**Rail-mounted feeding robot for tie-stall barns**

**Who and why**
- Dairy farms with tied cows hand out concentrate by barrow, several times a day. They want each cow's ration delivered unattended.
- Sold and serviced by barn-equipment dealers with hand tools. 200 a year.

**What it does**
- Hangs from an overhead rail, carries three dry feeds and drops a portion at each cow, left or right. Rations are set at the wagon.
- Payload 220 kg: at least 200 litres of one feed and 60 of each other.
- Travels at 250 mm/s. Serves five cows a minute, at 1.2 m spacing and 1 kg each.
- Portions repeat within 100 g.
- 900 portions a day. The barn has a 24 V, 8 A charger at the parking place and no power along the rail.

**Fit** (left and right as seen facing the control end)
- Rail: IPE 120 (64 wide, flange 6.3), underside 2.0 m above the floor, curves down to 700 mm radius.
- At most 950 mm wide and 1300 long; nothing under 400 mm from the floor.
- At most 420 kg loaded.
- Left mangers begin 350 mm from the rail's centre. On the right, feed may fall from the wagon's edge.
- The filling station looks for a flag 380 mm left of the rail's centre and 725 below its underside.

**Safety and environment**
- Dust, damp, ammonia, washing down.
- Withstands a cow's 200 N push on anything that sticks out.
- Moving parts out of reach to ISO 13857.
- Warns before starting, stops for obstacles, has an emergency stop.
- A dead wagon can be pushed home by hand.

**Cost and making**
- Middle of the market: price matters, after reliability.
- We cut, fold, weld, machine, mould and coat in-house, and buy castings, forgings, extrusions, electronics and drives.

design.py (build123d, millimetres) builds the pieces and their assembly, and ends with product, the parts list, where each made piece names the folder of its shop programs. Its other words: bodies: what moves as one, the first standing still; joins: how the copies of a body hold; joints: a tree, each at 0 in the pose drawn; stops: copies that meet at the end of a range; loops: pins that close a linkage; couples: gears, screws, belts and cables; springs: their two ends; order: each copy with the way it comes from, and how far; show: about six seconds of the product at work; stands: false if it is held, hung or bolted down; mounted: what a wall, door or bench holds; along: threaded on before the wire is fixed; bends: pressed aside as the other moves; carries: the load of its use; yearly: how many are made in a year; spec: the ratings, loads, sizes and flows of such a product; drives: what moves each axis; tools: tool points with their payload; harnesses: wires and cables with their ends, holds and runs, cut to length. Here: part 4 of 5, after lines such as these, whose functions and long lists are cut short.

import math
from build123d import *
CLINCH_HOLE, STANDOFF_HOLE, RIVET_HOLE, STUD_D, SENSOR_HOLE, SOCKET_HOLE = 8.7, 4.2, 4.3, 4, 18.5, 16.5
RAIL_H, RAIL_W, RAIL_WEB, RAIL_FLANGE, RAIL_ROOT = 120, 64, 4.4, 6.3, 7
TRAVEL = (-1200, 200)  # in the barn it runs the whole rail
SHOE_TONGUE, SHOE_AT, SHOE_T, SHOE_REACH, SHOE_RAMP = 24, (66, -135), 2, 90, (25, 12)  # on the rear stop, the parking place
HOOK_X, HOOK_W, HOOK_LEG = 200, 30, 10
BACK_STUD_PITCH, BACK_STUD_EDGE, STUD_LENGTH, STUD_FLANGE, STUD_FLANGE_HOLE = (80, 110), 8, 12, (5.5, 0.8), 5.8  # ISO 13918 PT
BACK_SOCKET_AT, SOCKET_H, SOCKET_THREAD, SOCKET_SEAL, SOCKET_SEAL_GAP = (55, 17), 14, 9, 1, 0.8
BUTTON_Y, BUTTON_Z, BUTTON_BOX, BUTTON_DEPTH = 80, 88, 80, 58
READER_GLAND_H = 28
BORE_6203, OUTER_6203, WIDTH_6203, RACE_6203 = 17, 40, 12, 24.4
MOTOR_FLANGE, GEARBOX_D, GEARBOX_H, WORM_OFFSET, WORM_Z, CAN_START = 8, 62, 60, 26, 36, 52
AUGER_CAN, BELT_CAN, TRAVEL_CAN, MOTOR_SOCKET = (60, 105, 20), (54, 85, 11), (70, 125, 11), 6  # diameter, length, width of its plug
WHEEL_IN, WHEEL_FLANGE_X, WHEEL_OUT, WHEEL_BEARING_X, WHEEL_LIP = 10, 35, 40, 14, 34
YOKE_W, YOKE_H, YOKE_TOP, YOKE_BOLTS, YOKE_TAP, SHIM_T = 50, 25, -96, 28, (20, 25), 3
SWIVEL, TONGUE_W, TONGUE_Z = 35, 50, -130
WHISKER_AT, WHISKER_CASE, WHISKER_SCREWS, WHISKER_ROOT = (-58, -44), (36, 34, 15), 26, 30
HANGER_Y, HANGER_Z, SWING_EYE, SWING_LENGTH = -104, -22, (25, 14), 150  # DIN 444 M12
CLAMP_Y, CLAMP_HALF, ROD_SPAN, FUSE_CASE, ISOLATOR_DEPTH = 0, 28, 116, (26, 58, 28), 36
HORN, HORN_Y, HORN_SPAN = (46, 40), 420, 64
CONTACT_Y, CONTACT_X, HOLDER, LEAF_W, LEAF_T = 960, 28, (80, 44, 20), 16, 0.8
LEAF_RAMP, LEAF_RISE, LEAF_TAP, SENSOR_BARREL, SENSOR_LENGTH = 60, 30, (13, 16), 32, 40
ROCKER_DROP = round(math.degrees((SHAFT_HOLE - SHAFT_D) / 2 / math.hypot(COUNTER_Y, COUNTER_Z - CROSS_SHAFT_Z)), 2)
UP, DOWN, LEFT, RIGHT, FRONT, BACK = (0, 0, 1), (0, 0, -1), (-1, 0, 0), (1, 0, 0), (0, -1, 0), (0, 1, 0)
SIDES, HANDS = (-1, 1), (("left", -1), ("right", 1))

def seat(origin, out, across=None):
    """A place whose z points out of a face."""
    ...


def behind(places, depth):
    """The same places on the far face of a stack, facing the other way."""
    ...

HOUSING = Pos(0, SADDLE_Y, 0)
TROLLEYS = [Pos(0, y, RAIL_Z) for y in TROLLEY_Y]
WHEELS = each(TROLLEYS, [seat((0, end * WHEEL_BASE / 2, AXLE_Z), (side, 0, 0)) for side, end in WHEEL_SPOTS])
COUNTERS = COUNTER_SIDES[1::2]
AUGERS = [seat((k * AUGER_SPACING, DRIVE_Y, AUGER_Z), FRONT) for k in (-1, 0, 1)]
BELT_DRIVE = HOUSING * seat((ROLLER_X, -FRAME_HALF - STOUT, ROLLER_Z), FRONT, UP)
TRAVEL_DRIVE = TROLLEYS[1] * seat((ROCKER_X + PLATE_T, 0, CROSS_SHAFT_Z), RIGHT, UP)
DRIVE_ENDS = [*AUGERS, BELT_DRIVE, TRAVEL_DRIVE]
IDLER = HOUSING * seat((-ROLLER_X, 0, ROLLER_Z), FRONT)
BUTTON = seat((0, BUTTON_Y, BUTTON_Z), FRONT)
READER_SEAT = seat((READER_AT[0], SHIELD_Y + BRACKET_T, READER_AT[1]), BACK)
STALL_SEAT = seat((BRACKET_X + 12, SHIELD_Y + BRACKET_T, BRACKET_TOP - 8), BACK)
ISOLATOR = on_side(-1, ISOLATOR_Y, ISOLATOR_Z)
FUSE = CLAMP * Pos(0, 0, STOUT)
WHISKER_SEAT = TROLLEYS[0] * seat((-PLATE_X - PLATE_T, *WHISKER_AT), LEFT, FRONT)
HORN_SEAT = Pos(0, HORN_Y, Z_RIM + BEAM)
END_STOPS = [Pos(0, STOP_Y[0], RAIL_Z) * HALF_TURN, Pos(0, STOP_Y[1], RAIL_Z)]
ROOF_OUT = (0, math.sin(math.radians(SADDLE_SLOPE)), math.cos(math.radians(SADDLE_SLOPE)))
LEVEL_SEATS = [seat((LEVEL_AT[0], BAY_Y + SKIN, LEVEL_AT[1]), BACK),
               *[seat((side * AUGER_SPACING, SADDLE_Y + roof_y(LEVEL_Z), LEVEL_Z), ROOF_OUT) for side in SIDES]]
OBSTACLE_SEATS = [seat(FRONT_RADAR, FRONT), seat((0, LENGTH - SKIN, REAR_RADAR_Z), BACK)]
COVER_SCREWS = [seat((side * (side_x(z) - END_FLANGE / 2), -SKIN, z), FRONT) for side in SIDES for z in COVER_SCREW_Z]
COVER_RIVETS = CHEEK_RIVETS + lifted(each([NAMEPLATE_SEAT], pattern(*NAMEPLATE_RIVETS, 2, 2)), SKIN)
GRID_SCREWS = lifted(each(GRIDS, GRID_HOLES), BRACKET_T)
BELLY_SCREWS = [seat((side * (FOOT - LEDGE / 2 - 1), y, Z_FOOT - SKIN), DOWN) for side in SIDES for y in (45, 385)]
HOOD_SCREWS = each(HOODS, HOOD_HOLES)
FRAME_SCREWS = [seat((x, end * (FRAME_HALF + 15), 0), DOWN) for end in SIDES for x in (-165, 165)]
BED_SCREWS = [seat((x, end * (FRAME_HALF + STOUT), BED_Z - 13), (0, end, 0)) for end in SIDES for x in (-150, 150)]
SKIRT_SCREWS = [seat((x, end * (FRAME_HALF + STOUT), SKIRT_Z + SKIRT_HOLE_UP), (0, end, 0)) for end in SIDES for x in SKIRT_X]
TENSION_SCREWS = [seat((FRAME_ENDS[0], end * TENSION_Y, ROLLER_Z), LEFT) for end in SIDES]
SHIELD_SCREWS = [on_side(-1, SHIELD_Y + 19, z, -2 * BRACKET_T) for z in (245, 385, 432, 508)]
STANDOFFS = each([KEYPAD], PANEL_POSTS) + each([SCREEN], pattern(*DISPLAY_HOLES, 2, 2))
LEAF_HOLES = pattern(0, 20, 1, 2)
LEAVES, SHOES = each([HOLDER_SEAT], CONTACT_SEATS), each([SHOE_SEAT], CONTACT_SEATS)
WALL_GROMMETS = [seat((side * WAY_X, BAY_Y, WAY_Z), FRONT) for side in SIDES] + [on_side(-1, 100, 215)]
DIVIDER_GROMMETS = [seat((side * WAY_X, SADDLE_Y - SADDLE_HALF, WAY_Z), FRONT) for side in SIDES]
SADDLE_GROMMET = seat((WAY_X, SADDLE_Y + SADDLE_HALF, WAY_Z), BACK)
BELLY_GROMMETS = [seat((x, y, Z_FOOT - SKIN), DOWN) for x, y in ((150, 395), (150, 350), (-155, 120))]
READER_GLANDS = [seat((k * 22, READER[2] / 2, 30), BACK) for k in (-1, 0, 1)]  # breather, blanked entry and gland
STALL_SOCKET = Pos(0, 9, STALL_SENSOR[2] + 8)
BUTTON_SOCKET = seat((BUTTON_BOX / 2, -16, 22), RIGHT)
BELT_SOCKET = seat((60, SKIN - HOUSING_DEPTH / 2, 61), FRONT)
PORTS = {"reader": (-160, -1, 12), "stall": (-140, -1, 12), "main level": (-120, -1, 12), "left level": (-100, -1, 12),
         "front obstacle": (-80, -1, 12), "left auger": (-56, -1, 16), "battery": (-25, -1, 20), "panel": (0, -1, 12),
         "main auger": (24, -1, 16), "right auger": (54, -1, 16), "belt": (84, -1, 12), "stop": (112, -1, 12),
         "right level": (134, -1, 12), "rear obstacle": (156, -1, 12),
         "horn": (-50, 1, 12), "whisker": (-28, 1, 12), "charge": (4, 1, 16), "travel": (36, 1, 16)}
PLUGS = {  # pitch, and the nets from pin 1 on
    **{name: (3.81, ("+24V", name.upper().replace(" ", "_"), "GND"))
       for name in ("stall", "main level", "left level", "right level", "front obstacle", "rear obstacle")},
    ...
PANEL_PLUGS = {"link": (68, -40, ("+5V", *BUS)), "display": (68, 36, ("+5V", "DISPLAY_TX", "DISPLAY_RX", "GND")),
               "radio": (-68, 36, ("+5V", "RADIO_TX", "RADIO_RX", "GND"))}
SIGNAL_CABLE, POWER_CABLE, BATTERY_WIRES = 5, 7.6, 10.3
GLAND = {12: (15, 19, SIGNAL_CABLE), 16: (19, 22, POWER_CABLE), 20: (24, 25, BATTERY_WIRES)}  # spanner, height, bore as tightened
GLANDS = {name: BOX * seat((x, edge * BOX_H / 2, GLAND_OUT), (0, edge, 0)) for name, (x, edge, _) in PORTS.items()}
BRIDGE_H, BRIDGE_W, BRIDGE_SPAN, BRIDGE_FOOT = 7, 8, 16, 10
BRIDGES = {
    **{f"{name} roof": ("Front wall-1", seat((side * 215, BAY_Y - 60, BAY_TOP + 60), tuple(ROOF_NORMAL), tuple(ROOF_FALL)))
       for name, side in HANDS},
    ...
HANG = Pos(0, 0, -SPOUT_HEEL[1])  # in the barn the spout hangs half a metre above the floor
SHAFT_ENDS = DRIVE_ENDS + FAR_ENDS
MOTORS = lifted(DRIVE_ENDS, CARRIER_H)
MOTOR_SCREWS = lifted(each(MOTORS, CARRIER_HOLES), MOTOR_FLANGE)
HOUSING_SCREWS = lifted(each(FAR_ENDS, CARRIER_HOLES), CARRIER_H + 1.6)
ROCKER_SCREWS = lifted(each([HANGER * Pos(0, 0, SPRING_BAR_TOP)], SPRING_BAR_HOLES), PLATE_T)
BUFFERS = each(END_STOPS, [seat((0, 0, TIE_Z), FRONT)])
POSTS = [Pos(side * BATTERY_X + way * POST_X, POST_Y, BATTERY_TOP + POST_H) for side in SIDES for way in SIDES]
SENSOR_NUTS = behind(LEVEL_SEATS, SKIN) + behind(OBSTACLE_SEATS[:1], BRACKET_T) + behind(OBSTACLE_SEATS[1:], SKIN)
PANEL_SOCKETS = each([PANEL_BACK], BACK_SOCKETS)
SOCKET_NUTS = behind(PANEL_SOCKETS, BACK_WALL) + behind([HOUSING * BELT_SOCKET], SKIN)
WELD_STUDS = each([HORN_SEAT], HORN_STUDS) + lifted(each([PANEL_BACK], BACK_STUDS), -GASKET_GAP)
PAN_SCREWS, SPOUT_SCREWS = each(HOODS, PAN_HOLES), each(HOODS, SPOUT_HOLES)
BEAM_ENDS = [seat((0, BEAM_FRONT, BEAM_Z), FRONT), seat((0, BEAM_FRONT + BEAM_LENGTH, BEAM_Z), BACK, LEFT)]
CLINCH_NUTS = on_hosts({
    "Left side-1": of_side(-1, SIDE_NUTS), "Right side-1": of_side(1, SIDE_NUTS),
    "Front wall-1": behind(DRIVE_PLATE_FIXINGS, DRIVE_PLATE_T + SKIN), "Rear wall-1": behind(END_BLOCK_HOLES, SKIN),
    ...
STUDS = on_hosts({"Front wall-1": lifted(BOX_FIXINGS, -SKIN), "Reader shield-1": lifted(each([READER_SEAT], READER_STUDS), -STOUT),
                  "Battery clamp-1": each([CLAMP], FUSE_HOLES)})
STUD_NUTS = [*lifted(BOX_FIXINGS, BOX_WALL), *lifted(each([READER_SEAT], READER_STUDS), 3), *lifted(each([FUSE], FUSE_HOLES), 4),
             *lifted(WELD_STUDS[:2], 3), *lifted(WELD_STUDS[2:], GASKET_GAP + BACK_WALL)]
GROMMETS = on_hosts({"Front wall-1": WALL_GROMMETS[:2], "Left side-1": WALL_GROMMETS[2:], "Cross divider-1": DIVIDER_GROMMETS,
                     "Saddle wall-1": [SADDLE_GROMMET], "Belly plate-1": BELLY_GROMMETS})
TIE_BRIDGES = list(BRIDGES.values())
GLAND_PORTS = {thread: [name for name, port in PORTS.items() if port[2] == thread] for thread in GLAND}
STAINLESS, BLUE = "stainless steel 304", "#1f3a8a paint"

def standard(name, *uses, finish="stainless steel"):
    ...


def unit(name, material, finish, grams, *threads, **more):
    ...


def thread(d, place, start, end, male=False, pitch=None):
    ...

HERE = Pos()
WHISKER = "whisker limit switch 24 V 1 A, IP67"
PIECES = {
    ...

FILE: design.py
    # Its field is taught to the outline of wagon and spouts, 1.5 m ahead
    "Obstacle sensor": unit("60 GHz radar sensor, field 120 x 100 degrees, 0.1 to 5 m, M18 x 1 stem, IP67, 24 V 1.2 W, NPN", "PBT", "black plastic", 55,
                            thread(18, HERE, 0, -SENSOR_BARREL, True, 1)),
    "Sensor nut": unit("panel nut M18 x 1", "stainless steel", "stainless steel", 8, thread(18, HERE, 0, 4, pitch=1)),
    "Horn": unit("self-driven warning sounder 24 V 1 W, 97 dB, IP67", "ABS", "black plastic", 60),
    "Whisker switch": unit(WHISKER, "PA6", "black plastic", 45),
    "Whisker": unit(WHISKER, "stainless spring steel 301", "dark grey steel", 5, flexible=True),
    "Bore circlip": unit("bore circlip DIN 472 40 x 1.75, groove 42.5 x 1.85", "spring steel", "blackened spring steel", 5, flexible=True),
    "Shaft circlip": unit("shaft circlip DIN 471 17 x 1, groove 16.2 x 1.1", "spring steel", "blackened spring steel", 0.83, flexible=True),
    "Drive key": unit("parallel key DIN6885 A 5 x 5 x 25, steel C45", "steel C45", "steel", 4.7),
    "Wheel key": unit("parallel key DIN6885 A 6 x 6 x 40, steel C45", "steel C45", "steel", 11),
    "Wheel circlip": unit("shaft circlip DIN 471 20 x 1.2, groove 19 x 1.3", "spring steel", "blackened spring steel", 1.3, flexible=True),
    "Swing bolt": unit("swing bolt DIN 444 LB M12 x 150, 8.8", "steel", "zinc steel", 160, thread(12, HERE, -SWING_EYE[0], -SWING_LENGTH, True)),
    "Spring washer": unit("large washer ISO 7093, 13 x 37 x 3", "steel", "zinc steel", 22),
    "Roller pin": unit("slotted spring pin ISO 8752 6 x 40, heavy duty, 26.04 kN", "spring steel", "oiled spring steel", 5.4),
    "Auger pin": unit("slotted spring pin ISO 8752 5 x 20, heavy duty, 17.54 kN", "spring steel", "oiled spring steel", 1.9),
    "Weld stud": unit("discharge-welding stud M4 x 12, A2", STAINLESS, "stainless steel", 1.2, thread(STUD_D, HERE, 1, STUD_LENGTH, True)),
    "Holder stud": unit("discharge-welding stud M5 x 30, A2", STAINLESS, "stainless steel", 4, thread(5, HERE, 10, 30, True)),
    "Swivel bush": unit("flanged sintered bush 25 x 32 x 25, flange 39 x 3.5", "sintered bronze SINT-A50, oil-soaked", "bronze", 61),
    **standard("BEARING 6203", "Bearing outer ring", "Bearing inner ring", finish="steel"),
    **standard("ISO7380 M6x10", "Grid screw", "Belly screw", "Hood screw", "Pan screw", "Spout screw", "Frame screw", "Bed screw", "Cover screw"),
    **standard("ISO7380 M6x12", "Drive plate screw", "Bracket screw"),
    # Self-clinching parts of the grade for stainless sheet
    **{use: {"bought": name, "material": "hardened stainless steel", "finish": "stainless steel"} for use, name in {
        "Clinch nut": "CLINCH M6", "Stud": "STUD M4x12", "Standoff": "STANDOFF M3x8"}.items()},
    **{use: {"bought": name, "finish": "stainless steel"} for use, name in {
        "Block screw": "ISO7380 M6x20", "Skirt screw": "ISO7380 M4x20", "Switch screw": "ISO7380 M4x12",
        "Panel screw": "ISO7380 M3x6", "Board screw": "ISO7380 M3x8", "Sensor screw": "ISO7380 M3x10", "Housing washer": "ISO7089 M6",
        "Motor screw": "ISO4762 M6x40", "Housing screw": "ISO4762 M6x35", "Tension screw": "ISO4017 M6x70", "Whisker screw": "ISO4762 M4x20",
        "Lid screw": "ISO4762 M4x30", "Holder nut": "ISO7040 M5", "Leaf screw": "ISO4762 M5x12", "Terminal bolt": "ISO4017 M6x10",
        "Nut M4": "ISO10511 M4", "Skirt nut": "ISO10511 M4", "Clamp nut": "ISO7040 M6", "Thin nut": "ISO4035 M12x1", "Skirt washer": "ISO7089 M4",
        "Clamp rod": "ROD M6x200", "Tension nut": "ISO7040 M6", "Holder screw": "ISO4762 M5x30", "Rocker screw": "ISO4762 M6x20", "Cover rivet": "RIVET 4x2"}.items()},
    **{use: {"bought": name, "finish": "zinc steel"} for use, name in {
        "Rail bolt": "ISO4017 M8x100", "End stop bolt": "ISO4017 M8x25", "Yoke bolt": "ISO4017 M10x25", "Tie bolt": "ISO4017 M12x130",
        "Nut M8": "ISO7040 M8", "Buffer nut": "ISO7040 M10", "Nut M12": "ISO7040 M12", "Swivel nut": "ISO7040 M8",
        "Swivel bolt": "ISO4017 M8x50", "Counter bolt": "ISO4017 M10x25", "Pivot bolt": "ISO4017 M10x35", "Counter washer": "ISO7089 M10",
        "Axle washer": "ISO7089 M12", "Stop nut": "ISO4035 M12", "Wing nut": "DIN315 M12"}.items()}}
PIECES["Charging leaf"]["flexible"] = True


# Bodies, joints and joins

def copies(name, first, last=None):
    return [f"{name}-{k}" for k in range(first, (last or first) + 1)]


def carried(name, table, *hosts):
    """The copies of a table of small parts that sit in those hosts, with their places."""
    return [(f"{name}-{k}", place) for k, (host, place) in enumerate(table, 1) if host in hosts]


def point(place, x=0.0, y=0.0, z=0.0):
    return [round(v, 3) for v in (HANG * place * Pos(x, y, z)).position]


def way(place, x=0, y=0, z=1):
    return [round(v, 6) + 0 for v in (place * Pos(x, y, z)).position - place.position]


def hinge(name, on, moves, place, **more):
    return {"name": name, "type": "hinge", "on": on, "moves": moves, "at": point(place), "axis": way(place), **more}


WHEEL_COPIES, TROLLEY_NAMES = copies("Idler wheel", 1, 8), ["front trolley", "rear trolley"]
WHEEL_NAMES = [copy.lower().replace("-", " ") for copy in WHEEL_COPIES]
AUGER_NAMES = ["left auger", "main auger", "right auger"]
AUGER_TUBES = ["Small auger tube-1", "Main auger tube-1", "Small auger tube-2"]
FLIGHTS = ["Small flighting-1", "Main flighting-1", "Small flighting-2"]
# Each bearing's shaft and seat, in the order of BEARINGS
BEARING_SHAFTS = [*copies("Auger stub", 1, 3), *["Roller shaft-1", "Cross shaft-1"] * 2,
                  *["Idler axle-1"] * 2, *sorted(copies("Wheel axle", 1, 8) * 2), *sorted(copies("Counter axle", 1, 2) * 2)]
BEARING_SEATS = [*copies("Bearing housing", 1, 7), *["Idler roller-1"] * 2, *sorted(WHEEL_COPIES * 2), *sorted(copies("Counter roller", 1, 2) * 2)]


def inner_rings(*shafts):
    return [f"Bearing inner ring-{k}" for k, shaft in enumerate(BEARING_SHAFTS, 1) if shaft in shafts]


def outer_rings(*seats):
    return [f"Bearing outer ring-{k}" for k, bore in enumerate(BEARING_SEATS, 1) if bore in seats]


def trolley_frame(k):
    def share(name, count, before=0):
        return copies(name, before + k * count + 1, before + (k + 1) * count)

    return [*share("Trolley plate", 2), *share("Yoke", 1), *share("Swivel bush", 1), *share("Gauge shim", 2), *share("Yoke bolt", 4),
            *share("Spacer", 2), *share("Tie bolt", 2), *share("Catch lug", 4), *share("Wheel axle", 4), *share("Axle washer", 4),
            *share("Nut M12", 4), *share("Nut M12", 2, 8), *share("Shaft circlip", 4, 7), *inner_rings(*share("Wheel axle", 4)),
            *share("Counter axle", 1), *share("Counter washer", 2), *share("Shaft circlip", 2, 15), *inner_rings(*share("Counter axle", 1)),
            *dict(carried("Tie bridge", TIE_BRIDGES, *share("Trolley plate", 2)))]


def housing_set(*numbers):
    return [f"{name}-{k}" for k in numbers for name in ("Bearing housing", "Felt ring", "Bearing outer ring", "Bore circlip")]


BODIES = {
    "rail": ["Rail-1", *copies("Cross beam", 1, 2), *copies("Rail bolt", 1, 4), *copies("End stop", 1, 2), *copies("End stop bolt", 1, 4),
             *copies("Beam sleeve", 1, 4), *copies("Buffer", 1, 2), *copies("Stop gusset", 1, 2), *copies("Buffer nut", 1, 2), *copies("Nut M8", 1, 8),
             "Marker-1", "Contact holder-2", *copies("Holder screw", 1, 2), *copies("Charging shoe", 1, 2), *copies("Leaf screw", 5, 8),
             *dict(carried("Tie bridge", TIE_BRIDGES, "Stop gusset-2"))],
    "rear trolley": [*trolley_frame(1), *copies("Pivot sleeve", 1, 2), *copies("Pivot bolt", 1, 2), "Tie bolt-5", "Nut M12-13",
                     *copies("Hanger spacer", 1, 2), "Swing bolt-1", "Stop nut-1", "Drive spring-1", "Spring washer-1", "Wing nut-1"],
    "front trolley": [*trolley_frame(0), *copies("Counter bolt", 1, 2), "Whisker switch-1", "Whisker-1", *copies("Whisker screw", 1, 2)],
    "rocker": [*copies("Rocker arm", 1, 2), "Spring bar-1", *copies("Rocker screw", 1, 4), *housing_set(5, 7), "Travel gearmotor-1",
               *copies("Motor screw", 13, 15), *copies("Housing screw", 4, 6), *copies("Housing washer", 4, 6)],
    "cross shaft": ["Cross shaft-1", "Drive wheel-1", "Drive tyre-1", "Wheel key-1", *copies("Wheel circlip", 1, 2), "Drive key-5",
                    "Shaft circlip-5", "Travel gearmotor output-1", *inner_rings("Cross shaft-1")],
    **{f"counter roller {k}": [f"Counter roller-{k}", *outer_rings(f"Counter roller-{k}")] for k in (1, 2)},
    **{name: [copy, *outer_rings(copy), f"Bore circlip-{k}"] for k, (name, copy) in enumerate(zip(WHEEL_NAMES, WHEEL_COPIES), 8)},
    **{name: [core, flight, *[f"{piece}-{k}" for piece in ("Auger stub", "Auger pin", "Auger journal", "Bearing inner ring", "Shaft circlip", "Drive key", "Dosing gearmotor output")]]
       for k, (name, core, flight) in enumerate(zip(AUGER_NAMES, AUGER_TUBES, FLIGHTS), 1)},
    "drive roller": ["Roller shaft-1", "Drive roller-1", "Roller pin-1", "Drive key-4", "Shaft circlip-4", "Shaft circlip-20", "Belt gearmotor output-1",
                     *inner_rings("Roller shaft-1")],
    "idler roller": ["Idler roller-1", *outer_rings("Idler roller-1")],
    "stop button": ["Emergency stop button-1"]}

JOINTS = [
    {"name": "travel", "type": "slide", "on": "rail", "moves": "rear trolley", "at": point(TROLLEYS[1], z=RAIL_FLANGE), "axis": BACK, "range": TRAVEL},
    hinge("rear swivel", "rear trolley", "wagon", TROLLEYS[1] * Pos(0, 0, YOKE_TOP), range=(-SWIVEL, SWIVEL)),
    hinge("front swivel", "wagon", "front trolley", TROLLEYS[0] * Pos(0, 0, YOKE_TOP), range=(-SWIVEL, SWIVEL)),
    hinge("rocker", "rear trolley", "rocker", COUNTERS[1], range=(0, ROCKER_DROP)),
    hinge("cross shaft", "rocker", "cross shaft", TRAVEL_DRIVE),
    *[hinge(name, TROLLEY_NAMES[k // 4], name, place * Pos(0, 0, WHEEL_BEARING_X + WIDTH_6203), axis=RIGHT)
      for k, (name, place) in enumerate(zip(WHEEL_NAMES, WHEELS))],
    *[hinge(f"counter roller {k}", trolley, f"counter roller {k}", place) for k, (trolley, place) in enumerate(zip(TROLLEY_NAMES, COUNTERS), 1)],
    *[hinge(name, "wagon", name, place) for name, place in zip(AUGER_NAMES, AUGERS)],
    hinge("cross belt", "wagon", "drive roller", BELT_DRIVE),
    hinge("idler roller", "wagon", "idler roller", IDLER),
    {"name": "stop button", "type": "slide", "on": "wagon", "moves": "stop button", "at": point(BUTTON, z=BUTTON_DEPTH), "axis": BACK, "range": (0, 5)}]

COUPLES = [
    *[{"follows": name, "drive": "travel", "friction": True, "between": [copy, "Rail-1"]} for name, copy in zip(WHEEL_NAMES, WHEEL_COPIES)],
    {"follows": "cross shaft", "drive": "travel", "friction": True, "between": ["Drive tyre-1", "Rail-1"]},
    {"follows": "idler roller", "drive": "cross belt", "between": ["Idler roller-1", "Drive roller-1"], "belt": "Belt-1"}]

HOPPER_SIDES = ["Left side-1", "Right side-1"]
WELDS = {  # TIG seams, stitched on the long edges; the cover and the spout are laser-welded
    "Front wall-1": [*HOPPER_SIDES, "Main trough-1", "Cross member-1", "Battery tray-1"],
    "Rear wall-1": [*HOPPER_SIDES, "Left trough-1", "Right trough-1", "Cross member-2", "Long divider-1"],
    "Cross divider-1": [*HOPPER_SIDES, "Main trough-1", "Saddle wall-1", "Outlet tube-2", "Long divider-1"],
    "Saddle wall-1": [*HOPPER_SIDES, "Left trough-1", "Right trough-1", "Outlet tube-1", "Outlet tube-3"],
    "Main trough-1": HOPPER_SIDES, "Left trough-1": ["Left side-1", "Right trough-1", "Long divider-1"], "Right trough-1": ["Right side-1"],
    "Cross member-1": [*HOPPER_SIDES, "Load beam-1"], "Cross member-2": [*HOPPER_SIDES, "Load beam-1"],
    "Swivel sleeve-1": ["Load beam-1", "Swivel stop-1"], "Swivel sleeve-2": ["Load beam-1", "Swivel stop-2"],
    "Battery bar-1": [*HOPPER_SIDES, "Battery tray-1"],
    "Cover front-1": ["Left cheek-1", "Right cheek-1", *copies("Cover hook", 1, 2), *copies("Weld stud", 3, len(WELD_STUDS))],
    **{f"Spout-{k}": [f"Spout plate-{k}", f"Spout mesh-{k}"] for k in (1, 2)}, "Belly plate-1": ["Button bracket-1", "Radar bracket-1"], "Marker-1": ["Cross beam-1"],
    "Left side-1": ["Bracket pad-1", "Outlet guard-1"], "Right side-1": ["Outlet guard-2"],
    "Load beam-1": copies("Holder stud", 1, 2) + copies("Weld stud", 1, 2) + copies("Grid ledge", 1, 2) + copies("Beam plug", 1, 2),
    **{f"Guard grid-{k}": copies("Grid tab", 3 * k - 2, 3 * k) for k in (1, 2)}, **{f"End stop-{k}": [f"Stop gusset-{k}"] for k in (1, 2)},
    **{f"Cross beam-{k}": copies("Beam sleeve", 2 * k - 1, 2 * k) for k in (1, 2)},
    **{f"Trolley plate-{k}": copies("Catch lug", 2 * k - 1, 2 * k) for k in range(1, 5)},
    **{core: [f"Auger journal-{k}", flight] for k, (core, flight) in enumerate(zip(AUGER_TUBES, FLIGHTS), 1)}}
JOINS = [
    *[[one, other, "weld"] for one, others in WELDS.items() for other in others],
    *[[f"{name}-{k}", host, how] for name, table, how in (("Clinch nut", CLINCH_NUTS, "press"), ("Stud", STUDS, "press"),
                                                          ("Tie bridge", TIE_BRIDGES, "weld"), ("Grommet", GROMMETS, "snap"))
      for k, (host, _) in enumerate(table, 1)],
    *[[standoff, "Cover front-1", "press"] for standoff in copies("Standoff", 1, len(STANDOFFS))],
    # A bearing's turning ring is pressed, but at the belt's far end; its standing ring slides in, between a shoulder and a circlip
    *[[f"Bearing inner ring-{k}", shaft, "press"] if k <= len(SHAFT_ENDS) else [f"Bearing outer ring-{k}", bore, "press"]
      for k, (shaft, bore) in enumerate(zip(BEARING_SHAFTS, BEARING_SEATS), 1) if bore != "Bearing housing-6"],
    *[[f"Drive key-{k}", shaft, "press"] for k, shaft in enumerate(BEARING_SHAFTS[:5], 1)],
    *[join for k in (1, 2) for join in ([f"Swivel bush-{k}", f"Yoke-{k}", "press"], [f"Access plug-{k}", "Service hood-1", "snap"])],
    *[[f"Auger pin-{k}", piece, "press"] for k, core in enumerate(AUGER_TUBES, 1) for piece in (core, f"Auger stub-{k}")],
    ["Wheel key-1", "Cross shaft-1", "press"],
    ["Roller pin-1", "Roller shaft-1", "press"], ["Roller pin-1", "Drive roller-1", "press"],
    ["Fascia-1", "Cover front-1", "glue"], ["Key mat-1", "Cover front-1", "glue"]]


# Order of assembly; screws in tapped metal and in clinch nuts go in with medium threadlocker

def put(what, *moves):
    """A step; each move is a direction and a distance, from the copy's place outward."""
    step = {"put": [what] if isinstance(what, str) else list(what)}
    if len(moves) > 2:
        step["path"] = [list(Vector(direction) * far) for direction, far in zip(moves[::2], moves[1::2])]
    elif moves:
        step.update({"from": list(moves[0]), "travel": moves[1]})
    return step


def along_axes(pairs, far=30):
    """Steps for fasteners, each along its own axis."""
    ways = {}
    for copy, place in pairs:
        ways.setdefault(tuple(way(place)), []).append(copy)
    return [put(names, direction, far) for direction, names in ways.items()]


def driven(name, places, first=1, last=None, far=30):
    return along_axes(zip(copies(name, first, last or len(places)), places[first - 1:]), far)


def group(name, *steps):
    return {"group": name, "steps": list(steps)}


def prepared(host):
    """A sheet with its clinch nuts, studs and tie bridges."""
    return [put(host), *along_axes(carried("Clinch nut", CLINCH_NUTS, host) + carried("Stud", STUDS, host) + carried("Tie bridge", TIE_BRIDGES, host), 15)]


def grommets(*hosts):
    return along_axes(carried("Grommet", GROMMETS, *hosts), 10)


def bearing(k):
    return [f"Bearing outer ring-{k}", f"Bearing inner ring-{k}"]


def housing_group(k):
    out = way(SHAFT_ENDS[k - 1])
    return group(f"housing {k}", put(f"Bearing housing-{k}"), put(f"Felt ring-{k}", out, 40), put(bearing(k), out, 40), put(f"Bore circlip-{k}", out, 20))


def drive_steps(k, motor):
    """Housing, circlip, key and gearmotor go onto a drive end."""
    end, (name, number) = DRIVE_ENDS[k - 1], motor.split("-")
    out = way(end)
    return [put(f"@housing {k}", out, 200), put(f"Shaft circlip-{k}", out, 200), put(f"Drive key-{k}", way(end, 1, 0, 0), 8, out, 200),
            put([motor, f"{name} output-{number}"], out, 200), *driven("Motor screw", MOTOR_SCREWS, 3 * k - 2, 3 * k, 200)]


def wheel_group(k):
    inward, first = way(WHEELS[k - 1], z=-1), 8 + 2 * k
    return group(f"wheel {k}", put(WHEEL_COPIES[k - 1]), put(bearing(first), inward, 40), put(bearing(first + 1), inward, 40),
                 put(f"Bore circlip-{7 + k}", inward, 20), put(f"Wheel axle-{k}", way(WHEELS[k - 1]), 50), put(f"Shaft circlip-{7 + k}", inward, 20))


def plate_group(k):
    out, inward = (LEFT, RIGHT) if k % 2 else (RIGHT, LEFT)
    return group(f"plate {k}", *prepared(f"Trolley plate-{k}"), put(copies("Catch lug", 2 * k - 1, 2 * k), inward, 30),
                 put(f"@wheel {2 * k - 1}", inward, 60), put(f"@wheel {2 * k}", inward, 60),
                 *[put(copies(name, 2 * k - 1, 2 * k), out, 50) for name in ("Axle washer", "Nut M12")])


def counter_group(k):
    return group(f"counter roller {k}", put(f"Counter roller-{k}"), put(f"Counter axle-{k}", RIGHT, 100),
                 put(bearing(24 + 2 * k), LEFT, 40), put(bearing(25 + 2 * k), RIGHT, 40),
                 put(f"Shaft circlip-{14 + 2 * k}", LEFT, 20), put(f"Shaft circlip-{15 + 2 * k}", RIGHT, 20))


def trolley_steps(k, *between):
    left, right = 2 * k - 1, 2 * k
    return [put(f"Yoke-{k}"), put(f"Swivel bush-{k}", UP, 40), put(f"Swivel pin-{k}", UP, 140),
            put(f"Gauge shim-{left}", LEFT, 20), put(f"@plate {left}", LEFT, 100), put(copies("Yoke bolt", 4 * k - 3, 4 * k - 2), LEFT, 40),
            put(copies("Tie bolt", left, right), LEFT, 140), put(copies("Spacer", left, right), RIGHT, 140), *between,
            put(f"Gauge shim-{right}", RIGHT, 100), put(f"@plate {right}", RIGHT, 140), put(copies("Yoke bolt", 4 * k - 1, 4 * k), RIGHT, 40),
            put(copies("Nut M12", 8 + left, 8 + right), RIGHT, 40)]


def dosing_group(k, *more):
    return group(f"dosing drive {k}", put(f"Auger stub-{k}"), put(f"Drive plate-{k}", FRONT, 100), *drive_steps(k, f"Dosing gearmotor-{k}"), *more)


def frame_group(name, k):
    inward, numbers = (BACK, FRONT)[k - 1], (3 * k - 2, 3 * k)
    return group(name.lower(), *prepared(f"{name}-1"), put(f"Skirt-{k}", inward, 30),
                 *driven("Skirt screw", SKIRT_SCREWS, *numbers), put(copies("Skirt washer", *numbers), inward, 20), put(copies("Skirt nut", *numbers), inward, 20))


ROOF_IN = way(SENSOR_NUTS[1])
ORDER = [
    # The welded hopper
    *[group(host[:-2].lower(), *prepared(host)) for host in (*HOPPER_SIDES, "Battery tray-1", "Bracket pad-1")],
    group("front wall", *prepared("Front wall-1"), put("Cross member-1", BACK, 200)),
    group("rear wall", *prepared("Rear wall-1"), put("Cross member-2", FRONT, 50)),
    group("saddle wall", *prepared("Saddle wall-1"), put(["Outlet tube-1", "Outlet tube-3"], FRONT, 130)),
    group("load beam", *prepared("Load beam-1"), put(copies("Swivel sleeve", 1, 2), UP, 70), put(copies("Swivel stop", 1, 2), UP, 30),
          put(copies("Holder stud", 1, 2) + copies("Weld stud", 1, 2), UP, 30), put(copies("Grid ledge", 1, 2), DOWN, 30), *driven("Beam plug", BEAM_ENDS)),
    *prepared("Cross divider-1"), put("Outlet tube-2", BACK, 150), put("@saddle wall", BACK, 150), put("Main trough-1", FRONT, 100),
    put("Left trough-1", BACK, 120), put("Right trough-1", BACK, 400), put("Long divider-1", BACK, 400),
    put("@front wall", FRONT, 100), put("@rear wall", BACK, 100), put("@battery tray", FRONT, 200), put("Battery bar-1", DOWN, 30),
    put("@left side", LEFT, 100), put("@bracket pad", LEFT, 100), put("@right side", RIGHT, 100), put("@load beam", UP, 50),
    put("Outlet guard-1", LEFT, 50), put("Outlet guard-2", RIGHT, 50), *grommets("Front wall-1", "Left side-1", "Cross divider-1", "Saddle wall-1"),
    put("Obstacle sensor-2", BACK, 50), put("Sensor nut-5", FRONT, 42, DOWN, 100),
    put("Level sensor-1", BACK, 60, UP, 700), put("Sensor nut-1", FRONT, 300),
    put(copies("Level sensor", 2, 3), ROOF_OUT, 60, UP, 750),
    put("Sensor nut-2", ROOF_IN, 42, LEFT, 62, DOWN, 200), put("Sensor nut-3", ROOF_IN, 42, RIGHT, 62, DOWN, 200),
    # Augers and their drives
    put("Centre bearing-1", DOWN, 100), *[put(copies(name, 1, 2), FRONT, 25, DOWN, 100) for name in ("Block washer", "Block screw")],
    *[group(name, put(core), put(flight, BACK, 650), put(f"Auger journal-{k}", BACK, 50))
      for k, (name, core, flight) in enumerate(zip(AUGER_NAMES, AUGER_TUBES, FLIGHTS), 1)],
    *[housing_group(k) for k in range(1, 8)],
    dosing_group(1), dosing_group(3), dosing_group(2, put("@main auger", BACK, 60), put("Auger pin-2", DOWN, 60)),
    *[put(f"@dosing drive {k}", FRONT, 900) for k in (1, 3, 2)], put(copies("Drive plate screw", 1, 9), FRONT, 300),
    put("@left auger", BACK, 1000), put("@right auger", BACK, 1000), put(["Auger pin-1", "Auger pin-3"], DOWN, 100),
    put(copies("End bearing", 1, 2), BACK, 30), *[put(copies(name, 3, 6), BACK, 30) for name in ("Block washer", "Block screw")],
    # Electrics in the bay and on the left side
    put("Board box-1", FRONT, 150), put(copies("Nut M4", 1, 4), FRONT, 150), put("Power board-1", FRONT, 150), put(copies("Board screw", 1, 8), FRONT, 150),
    put("Notch foam-1", FRONT, 100), *[step for d, names in GLAND_PORTS.items() for step in driven(f"Gland M{d}", [GLANDS[name] for name in names])],
    put("Isolator-1", way(ISOLATOR, z=-1), 64, FRONT, 250), put(copies("Switch screw", 3, 4), way(ISOLATOR), 30),
    group("reader shield", *prepared("Reader shield-1")), put("@reader shield", LEFT, 50), put("Sensor bracket-1", LEFT, 50), *driven("Bracket screw", SHIELD_SCREWS),
    put("Tag reader-1", BACK, 30, LEFT, 100), put(copies("Nut M4", 5, 6), BACK, 12, LEFT, 100),
    put("Stall sensor-1", LEFT, 80), put(copies("Sensor screw", 1, 2), FRONT, 30),
    put("Contact holder-1", UP, 40, BACK, 100), put(copies("Holder nut", 1, 2), UP, 100), put(copies("Charging leaf", 1, 2), BACK, 150), put(copies("Leaf screw", 1, 4), UP, 100),
    put("Horn-1", UP, 50), put(copies("Nut M4", 9, 10), UP, 50),
    # The belly plate closes the hollows once their looms are tied
    group("belly", put("Belly plate-1"), put(["Button bracket-1", "Radar bracket-1"], DOWN, 20), *grommets("Belly plate-1"),
          put("Obstacle sensor-1", FRONT, 50), put("Sensor nut-4", BACK, 50),
          put(["Emergency stop box-1", "Emergency stop button-1"], FRONT, 100), put(copies("Switch screw", 1, 2), BACK, 30)),
    put("@belly", DOWN, 150), *driven("Belly screw", BELLY_SCREWS),
    # Cross belt and its housing
    frame_group("Front belt frame", 1), frame_group("Rear belt frame", 2),
    group("drive roller", put("Roller shaft-1"), put("Drive roller-1", BACK, 250), put("Roller pin-1", UP, 60)),
    group("idler roller", put("Idler roller-1"), put("Idler axle-1", FRONT, 250), put(bearing(8), FRONT, 60), put(bearing(9), BACK, 60),
          put("Shaft circlip-6", FRONT, 50), put("Shaft circlip-7", BACK, 50)),
    group("belt pan", *prepared("Belt pan-1"), put("Socket seal-3", FRONT, 30), put("Belt socket-1", FRONT, 30), put("Socket nut-3", BACK, 30)),
    *[group(host[:-2].lower(), *prepared(host)) for host in ("Slider bed-1", "Service hood-1", "Hood-1")],
    group("far side", put("@rear belt frame"), put("@housing 6", BACK, 50),
          *driven("Housing washer", HOUSING_SCREWS, 1, 3), *driven("Housing screw", HOUSING_SCREWS, 1, 3, 50)),
    # A tension screw's lock nut is run up snug as a collar: it turns with the screw, and its drag keeps the setting
    group("cross belt", put("@front belt frame"), put("@slider bed", BACK, 50), *driven("Bed screw", BED_SCREWS, 1, 2),
          put("@drive roller", BACK, 300), *drive_steps(4, "Belt gearmotor-1"), put("@idler roller", BACK, 300),
          put("Belt-1", BACK, 260), put("@far side", BACK, 60), *driven("Bed screw", BED_SCREWS, 3), put("Shaft circlip-20", BACK, 30),
          put(copies("Tension nut", 1, 2), RIGHT, 20), *driven("Tension screw", TENSION_SCREWS, far=80),
          put("@belt pan", DOWN, 150), *driven("Frame screw", FRAME_SCREWS)),
    put("@service hood", LEFT, 150), put("@hood", RIGHT, 150), *driven("Hood screw", HOOD_SCREWS, far=250),
    put("@cross belt", DOWN, 150), *driven("Pan screw", PAN_SCREWS), put(copies("Access plug", 1, 2), LEFT, 10),
    # Trolleys
    *[wheel_group(k) for k in range(1, 9)], *[plate_group(k) for k in range(1, 5)], counter_group(1), counter_group(2),
    group("cross shaft", put("Cross shaft-1"), put("Wheel key-1", UP, 20), put("Wheel circlip-2", RIGHT, 130),
          put(["Drive wheel-1", "Drive tyre-1"], LEFT, 120), put("Wheel circlip-1", LEFT, 70)),
    group("front trolley", *trolley_steps(1, put("@counter roller 1", RIGHT, 140), put("Counter washer-1", LEFT, 30), put("Counter bolt-1", LEFT, 40)),
          put("Counter washer-2", RIGHT, 30), put("Counter bolt-2", RIGHT, 40),
          put(["Whisker switch-1", "Whisker-1"], LEFT, 50), put(copies("Whisker screw", 1, 2), LEFT, 50)),
    group("rear trolley",
          *trolley_steps(2, put("@counter roller 2", RIGHT, 140),
                         *[put(copy, LEFT, 50) for copy in ("Pivot sleeve-1", "Rocker arm-1", "Counter washer-3", "Pivot bolt-1")],
                         put("Tie bolt-5", LEFT, 140), *[put(copy, RIGHT, 140) for copy in ("Hanger spacer-1", "Swing bolt-1", "Hanger spacer-2")],
                         put("@cross shaft", RIGHT, 180)),
          put("Nut M12-13", RIGHT, 40), *[put(copy, RIGHT, 100) for copy in ("Pivot sleeve-2", "Rocker arm-2", "Counter washer-4", "Pivot bolt-2")],
          put("Spring bar-1", DOWN, 140), *driven("Rocker screw", ROCKER_SCREWS),
          put("@housing 7", LEFT, 50), *driven("Housing washer", HOUSING_SCREWS, 4),
          *driven("Housing screw", HOUSING_SCREWS, 4, far=50), *drive_steps(5, "Travel gearmotor-1"),
          *[put(copy, DOWN, 120) for copy in ("Stop nut-1", "Drive spring-1", "Spring washer-1", "Wing nut-1")]),
    put("@front trolley", UP, 200), put("@rear trolley", UP, 200),
    put(copies("Swivel bolt", 1, 4), RIGHT, 350), put(copies("Swivel nut", 1, 4), LEFT, 350),
    # Batteries
    put(copies("Battery", 1, 2), UP, 12, FRONT, 300), put(copies("Clamp rod", 1, 2), UP, 20, FRONT, 250),
    group("battery clamp", *prepared("Battery clamp-1"), put("Main fuse-1", UP, 30), put(copies("Nut M4", 7, 8), UP, 40)),
    put("@battery clamp", UP, 20, FRONT, 250), put(copies("Clamp nut", 1, 2), UP, 35, FRONT, 250), put(copies("Terminal bolt", 1, 4), UP, 30, FRONT, 60),
    put("Box lid-1", FRONT, 100), put(copies("Lid screw", 1, 4), FRONT, 100),
    # Cover, grids and spout
    group("panel box", put("Panel box-1"), *driven("Socket seal", PANEL_SOCKETS), *driven("Panel socket", PANEL_SOCKETS), *driven("Socket nut", SOCKET_NUTS, 1, 2)),

    group("cover", put("Cover front-1"), put(copies("Standoff", 1, len(STANDOFFS)), FRONT, 20), put(copies("Weld stud", 3, len(WELD_STUDS)), BACK, 150),
          put("Left cheek-1", BACK, 3, LEFT, 150), put("Right cheek-1", BACK, 3, RIGHT, 150), put(copies("Cover hook", 1, 2), UP, 20), put("Nameplate-1", FRONT, 20),
          *driven("Cover rivet", COVER_RIVETS), put("Fascia-1", FRONT, 20), put("Key mat-1", BACK, 150), put("Panel board-1", BACK, 150),
          put("Display gasket-1", BACK, 150), put(["Display-1", "Display glass-1"], BACK, 150), put(copies("Panel screw", 1, len(STANDOFFS)), BACK, 150),
          put("Panel box gasket-1", BACK, 150), put("@panel box", BACK, 150), put(copies("Nut M4", 11, len(STUD_NUTS)), BACK, 150),
          put("Radio-1", UP, 30), put("Thin nut-1", DOWN, 10, BACK, 100)),
    put("@cover", UP, HOOK_LEG + 1, FRONT, 200), *driven("Cover screw", COVER_SCREWS),
    *[group(f"grid {k}", put(f"Guard grid-{k}"), put(copies("Grid tab", 3 * k - 2, 3 * k), DOWN, 20)) for k in (1, 2)],
    put("@grid 1", LEFT, 300), put("@grid 2", RIGHT, 300), *driven("Grid screw", GRID_SCREWS),
    *[group(f"spout {k}", *prepared(f"Spout-{k}"), put(f"Spout mesh-{k}", out, 120), put(f"Spout plate-{k}", out, 50))
      for k, out in ((1, LEFT), (2, RIGHT))],
    put("@spout 1", DOWN, 50), put("@spout 2", DOWN, 50), *driven("Spout screw", SPOUT_SCREWS),
    # The rail, which is bolted up on the farm
    *[group(f"cross beam {k}", put(f"Cross beam-{k}"), put(copies("Beam sleeve", 2 * k - 1, 2 * k), UP, 90)) for k in (1, 2)],
    group("marker beam", put("@cross beam 1"), put("Marker-1", DOWN, 30)),
    group("rail", put("Rail-1"), put("@marker beam", UP, 30), put("@cross beam 2", UP, 30),
          put(copies("Rail bolt", 1, 4), UP, 110), put(copies("Nut M8", 1, 4), DOWN, 30)),
    put("@rail", FRONT, 1450),  # with the wing nut backed off
    *[group(f"end stop {k}", put(f"End stop-{k}"), put(f"Stop gusset-{k}", way(place, z=-1), 130), put(f"Buffer-{k}", way(place), 40),
            put(f"Buffer nut-{k}", way(place, z=-1), 40)) for k, place in enumerate(BUFFERS, 1)],
    group("dock", put("@end stop 2"), *along_axes(carried("Tie bridge", TIE_BRIDGES, "Stop gusset-2"))),
    put("@end stop 1", DOWN, 30), put("@dock", DOWN, 30), put(copies("End stop bolt", 1, 4), DOWN, 40),
    put(["Nut M8-6", "Nut M8-7"], UP, 20, LEFT, 80), put(["Nut M8-5", "Nut M8-8"], UP, 20, RIGHT, 80),
    put("Contact holder-2", DOWN, 30), put(copies("Holder screw", 1, 2), DOWN, 40),
    put(copies("Charging shoe", 1, 2), DOWN, 30), put(copies("Leaf screw", 5, 8), DOWN, 30)]

FITTED = [copy for step in ORDER for inner in step.get("steps", [step]) for copy in inner["put"] if copy[0] != "@"]
BODIES["wagon"] = [copy for copy in FITTED if not any(copy in others for others in BODIES.values())]


#
# Rail   Source                                                   Feeds
# FUSED  two 12 V 60 Ah batteries, 30 A fuse; 6 mm2               the isolator; charged at 8 A through shoes, leaves, a 10 A fuse and a diode
# +BAT   FUSED through the isolator, which cuts the charger too   everything
# +MOT   +BAT through two 30 A stop relays; 28 A with all motors  the five drivers; precharged through 100 ohm, and measured before each start
# +24V   +BAT through a 2 A fuse; 0.6 A                           sensors, tag reader, horn, relay coils (through the stop button), converter
# +5V    2 A step-down converter; 0.5 A                           both processors, Hall sensors, encoder, display, radio
#
# Unit              Driver or input on the power board        Cable              Harness
# Travel motor      H-bridge with shunts, 10 A fuse; 8 A      2x1.5 + 4x0.34     Travel loom
# Travel encoder    two inputs, 1.3 mm a count                in the same cable  Travel loom
# Belt motor        H-bridge, 35 A MOSFETs, 5 A fuse; 3.3 A   2x0.5              Right loom, Belt lead
# Dosing motors     high-side switch, 7.5 A fuse; 5.5 A       5x0.75, with Hall  Left and Right loom
# Stop button       one contact in each stop relay's coil     4x0.34             Right loom
# Level, obstacle   NPN inputs                                3x0.34             Left and Right loom
# Stall sensor      NPN input                                 3x0.34             Left loom
# Horn, whisker     low-side switch; contact input            2x0.5              Trolley loom
# Reader, panel     RS485                                     4x0.25 twisted     Left loom, Panel link
# The worm gears hold the wagon and the augers, so there are no brakes.

SENSOR_LEAD = ("3x0.34 PUR cable", "143", ("brown", "black", "blue"), (0.05, 0.01, 0.05))  # pins to IEC 60947-5-2
BUS_LEAD = ("4x0.25 twisted PUR cable", "1234", ("brown", "green", "yellow", "white"), (0.45, 0.03, 0.03, 0.45))
AUGER_CORES = (("red", "black", "brown", "grey", "blue"), (5.5, 5.5, 0.01, 0.01, 0.01))
LEADS = {  # kind, the unit's pins, colours and amps of each port's cable
    **dict.fromkeys(("stall", "main level", "left level", "right level", "front obstacle", "rear obstacle"), SENSOR_LEAD),
    # The small augers feed forward and the main one backward, so their motors' poles are crossed in the plug
    **{name: ("5x0.75 PUR cable", pins, *AUGER_CORES) for name, pins in zip(AUGER_NAMES, ("21345", "12345", "21345"))},
    **dict.fromkeys(("horn", "whisker"), ("2x0.5 PUR cable", "12", ("brown", "blue"), (0.05, 0.05))),
    "stop": ("4x0.34 PUR cable", "1234", ("brown", "white", "blue", "black"), (0.05,) * 4),
    "travel": ("6x0.34 PUR hybrid drag-chain cable, two of its cores 1.5", "341256",
               ("brown", "blue", "red 1.5 mm2", "black 1.5 mm2", "grey", "pink"), (0.02, 0.02, 8, 8, 0.01, 0.01)),
    "charge": ("2x1.5 PUR cable", "12", ("red", "black"), (8, 8)),
    "belt": ("2x0.5 PUR cable", "12", ("red", "black"), (3.3, 3.3)), "reader": BUS_LEAD, "panel": BUS_LEAD}
IN_BOX = {12: 53, 16: 56, 20: 66}  # from plug to gland, by its thread
BATTERY_AMPS = 21  # belt and all three augers; the wagon stands while it doses


def run(*steps, **more):
    return {"via": [point(Pos(*step)) if isinstance(step, tuple) else point(step) if isinstance(step, Location) else step for step in steps], **more}


def end_on(copy, place, by="lead", **more):
    return {"on": copy, "by": by, "at": point(place), "out": way(place), **more}


def tail(place, length=SENSOR_LENGTH):
    return behind([place], length)[0]


def motor_plug(copy, k, can, pins):
    socket = MOTORS[k] * seat((WORM_OFFSET, CAN_START + can[1] + MOTOR_SOCKET, WORM_Z), BACK)
    return end_on(copy, socket, f"Deutsch {pins}", row=way(socket, 1, 0, 0), fitted_in_place=True, keyed="coloured housings")


def ring(copy, place, size, out):
    return {"on": copy, "by": f"ring M{size}", "at": point(place), "out": out, "row": way(place)}


def cable_d(port):
    return GLAND[PORTS[port][2]][2]


def tie(bridge, *ports):
    place, bundle = BRIDGES[bridge][1], math.hypot(*map(cable_d, ports)) * (1.4 if ports[1:] else 1)
    return {bridge: {"tie": f"Tie bridge-{list(BRIDGES).index(bridge) + 1}", "at": point(place, z=BRIDGE_H + bundle / 2), "along": way(place, 1, 0, 0)}}


def loom(name, after, units, holds, *runs, **more):
    """Cables from the power board's plugs, each through its own gland, to their units."""
    harness = {"name": name, "after": after, "ends": {}, "holds": holds, "runs": [run(*steps) if isinstance(steps, tuple) else steps for steps in runs], "cables": [], **more}
    for port, far_end in units.items():
        harness["ends"][port] = far_end
        if port in PORTS:
            plug, size = f"{port} plug", PORTS[port][2]
            harness["ends"][plug] = {"board": "Power board-1", "ref": f"J{list(PORTS).index(port) + 1}", "out": way(GLANDS[port]),
                                     "fitted_in_place": True, "keyed": "coding pins"}
            holds[f"{port} gland"] = {"by": f"Gland M{size}-{GLAND_PORTS[size].index(port) + 1}",
                                      "at": point(GLANDS[port], z=GLAND[size][1] - 5), "along": way(GLANDS[port])}
            harness["runs"].append([plug, IN_BOX[size], f"{port} gland"])
        if port in LEADS:
            kind, *columns = LEADS[port]
            cores = [[net, str(pin), *core] for pin, (net, *core) in enumerate(zip(PLUGS[port][1], *columns), 1)]
            harness["cables"].append({"kind": kind, "d": cable_d(port), "from": f"{port} plug", "to": port, "cores": cores})
    return harness


def battery_lead(name, net, first, second, *between):
    return {"name": name, "after": "Clamp nut-1", "ends": {"a": first, "b": second}, "runs": [run("a", *between, "b")],
            "wires": [[net, "a.1", "b.1", "6 mm2 flex red", BATTERY_AMPS]]}


def panel_lead(name, far_end, amps, *between):
    """Inside the panel box, from a plug of the panel board."""
    plug = {"board": "Panel board-1", "ref": f"J{list(PANEL_PLUGS).index(name) + 1}", "keyed": "coloured housings"}
    wires = zip(PANEL_PLUGS[name][2], ("red", "green", "yellow", "black"), (amps, 0.01, 0.01, amps))
    return {"name": f"{name.title()} lead", "after": "Panel screw-1", "ends": {"board": plug, name: far_end},
            "runs": [run("board", *between, name, cover="twisted")],
            "wires": [[net, f"board.{pin}", f"{name}.{pin}", f"AWG24 {colour}", load] for pin, (net, colour, load) in enumerate(wires, 1)]}


def contact_rings(name, places, t, out):
    return {pole: ring(f"{name}-{k}", place * LEAF_HOLES[0] * Pos(0, 0, t), 5, out) for k, (pole, place) in enumerate(zip(("plus", "minus"), places), 1)}


# Both long looms are tied and plugged from below, while the hollows and the saddle are open. Belly plate and cross belt part from them at M12 plugs
LEFT_UNITS = {"main level": end_on("Level sensor-1", tail(LEVEL_SEATS[0]), "M12 4"), "left auger": motor_plug("Dosing gearmotor-1", 0, AUGER_CAN, 6),
              "reader": end_on("Tag reader-1", READER_SEAT * READER_GLANDS[-1] * Pos(0, 0, READER_GLAND_H), "screw", pitch=1.3),
              "stall": end_on("Stall sensor-1", STALL_SEAT * STALL_SOCKET, "M8 4"), "left level": end_on("Level sensor-2", tail(LEVEL_SEATS[1]), "M12 4"),
              "front obstacle": end_on("Obstacle sensor-1", tail(OBSTACLE_SEATS[0]), "M12 4", after="Belly screw-1")}
RIGHT_UNITS = {"main auger": motor_plug("Dosing gearmotor-2", 1, AUGER_CAN, 6), "right auger": motor_plug("Dosing gearmotor-3", 2, AUGER_CAN, 6),
               "belt": end_on("Belt socket-1", HOUSING * BELT_SOCKET * Pos(0, 0, SOCKET_H), "M12 power 4", after="Pan screw-1"),
               "stop": end_on("Emergency stop box-1", BUTTON * BUTTON_SOCKET * Pos(0, 0, SOCKET_H), "M12 4", after="Belly screw-1"),
               "right level": end_on("Level sensor-3", tail(LEVEL_SEATS[2]), "M12 4"), "rear obstacle": end_on("Obstacle sensor-2", tail(OBSTACLE_SEATS[1]), "M12 4")}
LEFT_PORTS, RIGHT_PORTS = list(LEFT_UNITS), list(RIGHT_UNITS)
FUSE_ENDS = [end_on("Main fuse-1", FUSE * seat((-FUSE_CASE[0] / 2, end * 18, 19), LEFT), "screw", row=BACK, pitch=9) for end in SIDES]
CHARGE_WIRES = [["CHARGE", "charge.1", "plus.1", "1.5 mm2 red", 8], ["GND", "charge.2", "minus.1", "1.5 mm2 black", 8]]

HARNESSES = [
    loom("Left loom", "Sensor screw-1", LEFT_UNITS,
         {**tie("left roof", *LEFT_PORTS), **tie("left bay", *LEFT_PORTS), **tie("left hollow", "left level"), **tie("left saddle", "left level"),
          **tie("left tray", "left auger"), **tie("left outlet", "left level"), **tie("bracket", "stall"),
          "fork": {"at": point(WALL_GROMMETS[2], z=14), "along": way(WALL_GROMMETS[2])}},
         ("reader gland", 145, (-175, 10, 692), "left roof"),
         ("stall gland", 160, (-165, 12, 686), "left roof"),
         ("main level gland", 170, (-158, 18, 684), "left roof"),
         ("left level gland", 200, (-140, 12, 678), (-200, 40, 682), "left roof"),
         ("front obstacle gland", 215, (-130, 20, 668), "left roof"),
         ("left auger gland", 255, (-115, 15, 660), (-195, 35, 676), "left roof"),
         run("left roof", 212, "left bay", cover="ties"),
         ("left bay", 240, (-210, 110, 395), (-170, 40, 372), "main level"),
         ("left bay", 115, "left tray", 130, (-76, 116, 406), "left auger"),
         ("left bay", 305, (-200, 110, 320), (-185, 100, 250), "fork"),
         ("fork", 135, (-270, 80, 178), (-292, 52, 178), "reader"),
         ("fork", 195, (-262, 118, 215), (-258, 135, 280), "bracket"),
         ("bracket", 215, (-298, 130, 460), (-328, 102, 505), "stall"),
         ("left bay", 495, (-170, 135, 320), (-153, 125, 220), BELLY_GROMMETS[2], (-135, 132, 95), (-90, 135, 84), "front obstacle"),
         ("left bay", 435, (-180, 125, 320), (-170, 115, 230), WALL_GROMMETS[0], "left hollow"),
         ("left hollow", 212, "left saddle"),
         ("left saddle", 220, DIVIDER_GROMMETS[0], (-178, 616, 228), "left outlet", 77, "left level")),
    loom("Right loom", "Sensor screw-1", RIGHT_UNITS,
         {**tie("right roof", *RIGHT_PORTS), **tie("right bay", *RIGHT_PORTS), **tie("right hollow", *RIGHT_PORTS[2:]),
          **tie("right saddle", *RIGHT_PORTS[4:]), **tie("right tray", "main auger"), **tie("right outlet", "right level"), **tie("right rear", "rear obstacle")},
         ("rear obstacle gland", 145, (175, 10, 692), "right roof"),
         ("right level gland", 170, (165, 12, 686), "right roof"),
         ("stop gland", 180, (150, 15, 680), "right roof"),
         ("belt gland", 205, (135, 18, 674), "right roof"),
         ("right auger gland", 260, (115, 20, 665), "right roof"),
         ("main auger gland", 270, (100, 22, 655), "right roof"),
         run("right roof", 212, "right bay", cover="ties"),
         ("right bay", 180, (195, 115, 410), (145, 90, 406), "right auger"),
         ("right bay", 165, (185, 138, 408), "right tray", 125, (38, 116, 406), "main auger"),
         run("right bay", 435, (195, 115, 330), (178, 100, 240), WALL_GROMMETS[1], "right hollow", cover="ties"),
         ("right hollow", 500, (170, 335, 180), BELLY_GROMMETS[1], (150, 300, 85), (150, 160, 55), (135, 75, 68), "stop"),
         ("right hollow", 370, (170, 375, 185), BELLY_GROMMETS[0], (135, 370, 85), (95, 330, 64), "belt"),
         ("right hollow", 212, "right saddle"),
         ("right saddle", 220, DIVIDER_GROMMETS[1], (178, 616, 228), "right outlet", 77, "right level"),
         ("right saddle", 360, DIVIDER_GROMMETS[1] * Pos(3, -4), SADDLE_GROMMET, "right rear"),
         ("right rear", 290, (170, 885, 165), (90, 895, 134), (25, 900, 150), "rear obstacle")),
    {"name": "Belt lead", "after": "Frame screw-1",
     "ends": {"socket": end_on("Belt socket-1", tail(HOUSING * BELT_SOCKET, SOCKET_THREAD)), "motor": motor_plug("Belt gearmotor-1", 3, BELT_CAN, 2)},
     "runs": [run("socket", 105, (45, 470, 66), (35, 495, 84), "motor", cover="sleeve")],
     "wires": [["BELT_A", "socket.1", "motor.1", "0.75 mm2 red", 3.3], ["BELT_B", "socket.2", "motor.2", "0.75 mm2 black", 3.3]]},
    loom("Trolley loom", "Swivel nut-1",
         {"horn": end_on("Horn-1", HORN_SEAT * seat((-HORN[0] / 2, 0, 10), LEFT)),
          "whisker": end_on("Whisker switch-1", WHISKER_SEAT * seat((WHISKER_CASE[0] / 2, 0, WHISKER_CASE[2] / 2), RIGHT))},
         {**tie("left beam", "horn", "whisker"), **tie("horn beam", "horn"), **tie("front trolley", "whisker")},
         ("horn gland", 105, "left beam"),
         ("whisker gland", 110, (-35, 10, 990), "left beam"),
         ("left beam", 430, (-48, 190, 1000), (-65, 290, 1050), (-74, 285, 1135), "front trolley"),
         ("left beam", 242, "horn beam", 150, (-58, 395, 1010), "horn"),
         ("front trolley", 180, (-76, 115, 1140), (-66, 80, 1152), "whisker")),
    loom("Travel loom", "Swivel nut-1",
         {"travel": motor_plug("Travel gearmotor-1", 4, TRAVEL_CAN, 6), **contact_rings("Charging leaf", LEAVES, LEAF_T, FRONT),
          "charge": {"by": "strip", "body": "wagon", "at": point(BRIDGES["beam end"][1], 45, 0, BRIDGE_H + POWER_CABLE / 2), "along": BACK}},
         {**tie("beam 1", "travel", "charge"), **tie("beam 2", "travel", "charge"), **tie("beam 3", "travel", "charge"),
          **tie("beam end", "charge"), **tie("rear trolley", "travel")},
         ("travel gland", 190, (40, 25, 994), "beam 1"),
         ("charge gland", 230, (18, -10, 998), (46, 30, 1008), "beam 1"),
         ("beam 1", 212, "beam 2", 212, "beam 3", 252, "beam end", 46, "charge"),
         ("beam 3", 390, (75, 670, 988), (105, 765, 988), (80, 840, 1035), "rear trolley"),  # slack for the swivel's whole range
         ("rear trolley", 370, (92, 842, 1138), (126, 780, 1142), (126, 670, 1138), (126, 636, 1170), "travel"),
         ("charge", 135, (36, 900, 1008), (15, 917, 1022), (-15, 915, 1028), "plus"),
         ("charge", 95, (42, 895, 1005), (36, 912, 1030), "minus"),
         wires=CHARGE_WIRES),
    # On to the barn's 24 V 8 A charger
    {"name": "Charger lead", "after": "Leaf screw-5",
     "ends": {**contact_rings("Charging shoe", SHOES, SHOE_T, BACK),
              "charge": {"by": "open", "body": "rail", "at": point(END_STOPS[1], 70, 20, 0), "out": DOWN}},
     "holds": {**tie("dock", "charge")},
     "runs": [run("plus", 220, END_STOPS[1] * Pos(-15, 130, -125), END_STOPS[1] * Pos(10, 125, -45), "dock"),
              run("minus", 215, END_STOPS[1] * Pos(25, 130, -125), END_STOPS[1] * Pos(16, 125, -45), "dock"),
              run("dock", 105, END_STOPS[1] * Pos(45, 25, -28), "charge", cover="sleeve")],
     "wires": CHARGE_WIRES},
    battery_lead("Battery link", "MIDPOINT", ring("Battery-1", POSTS[1], 6, RIGHT), ring("Battery-2", POSTS[2], 6, LEFT), 75),
    battery_lead("Fuse lead", "POLE", ring("Battery-1", POSTS[0], 6, BACK), FUSE_ENDS[0], 160),
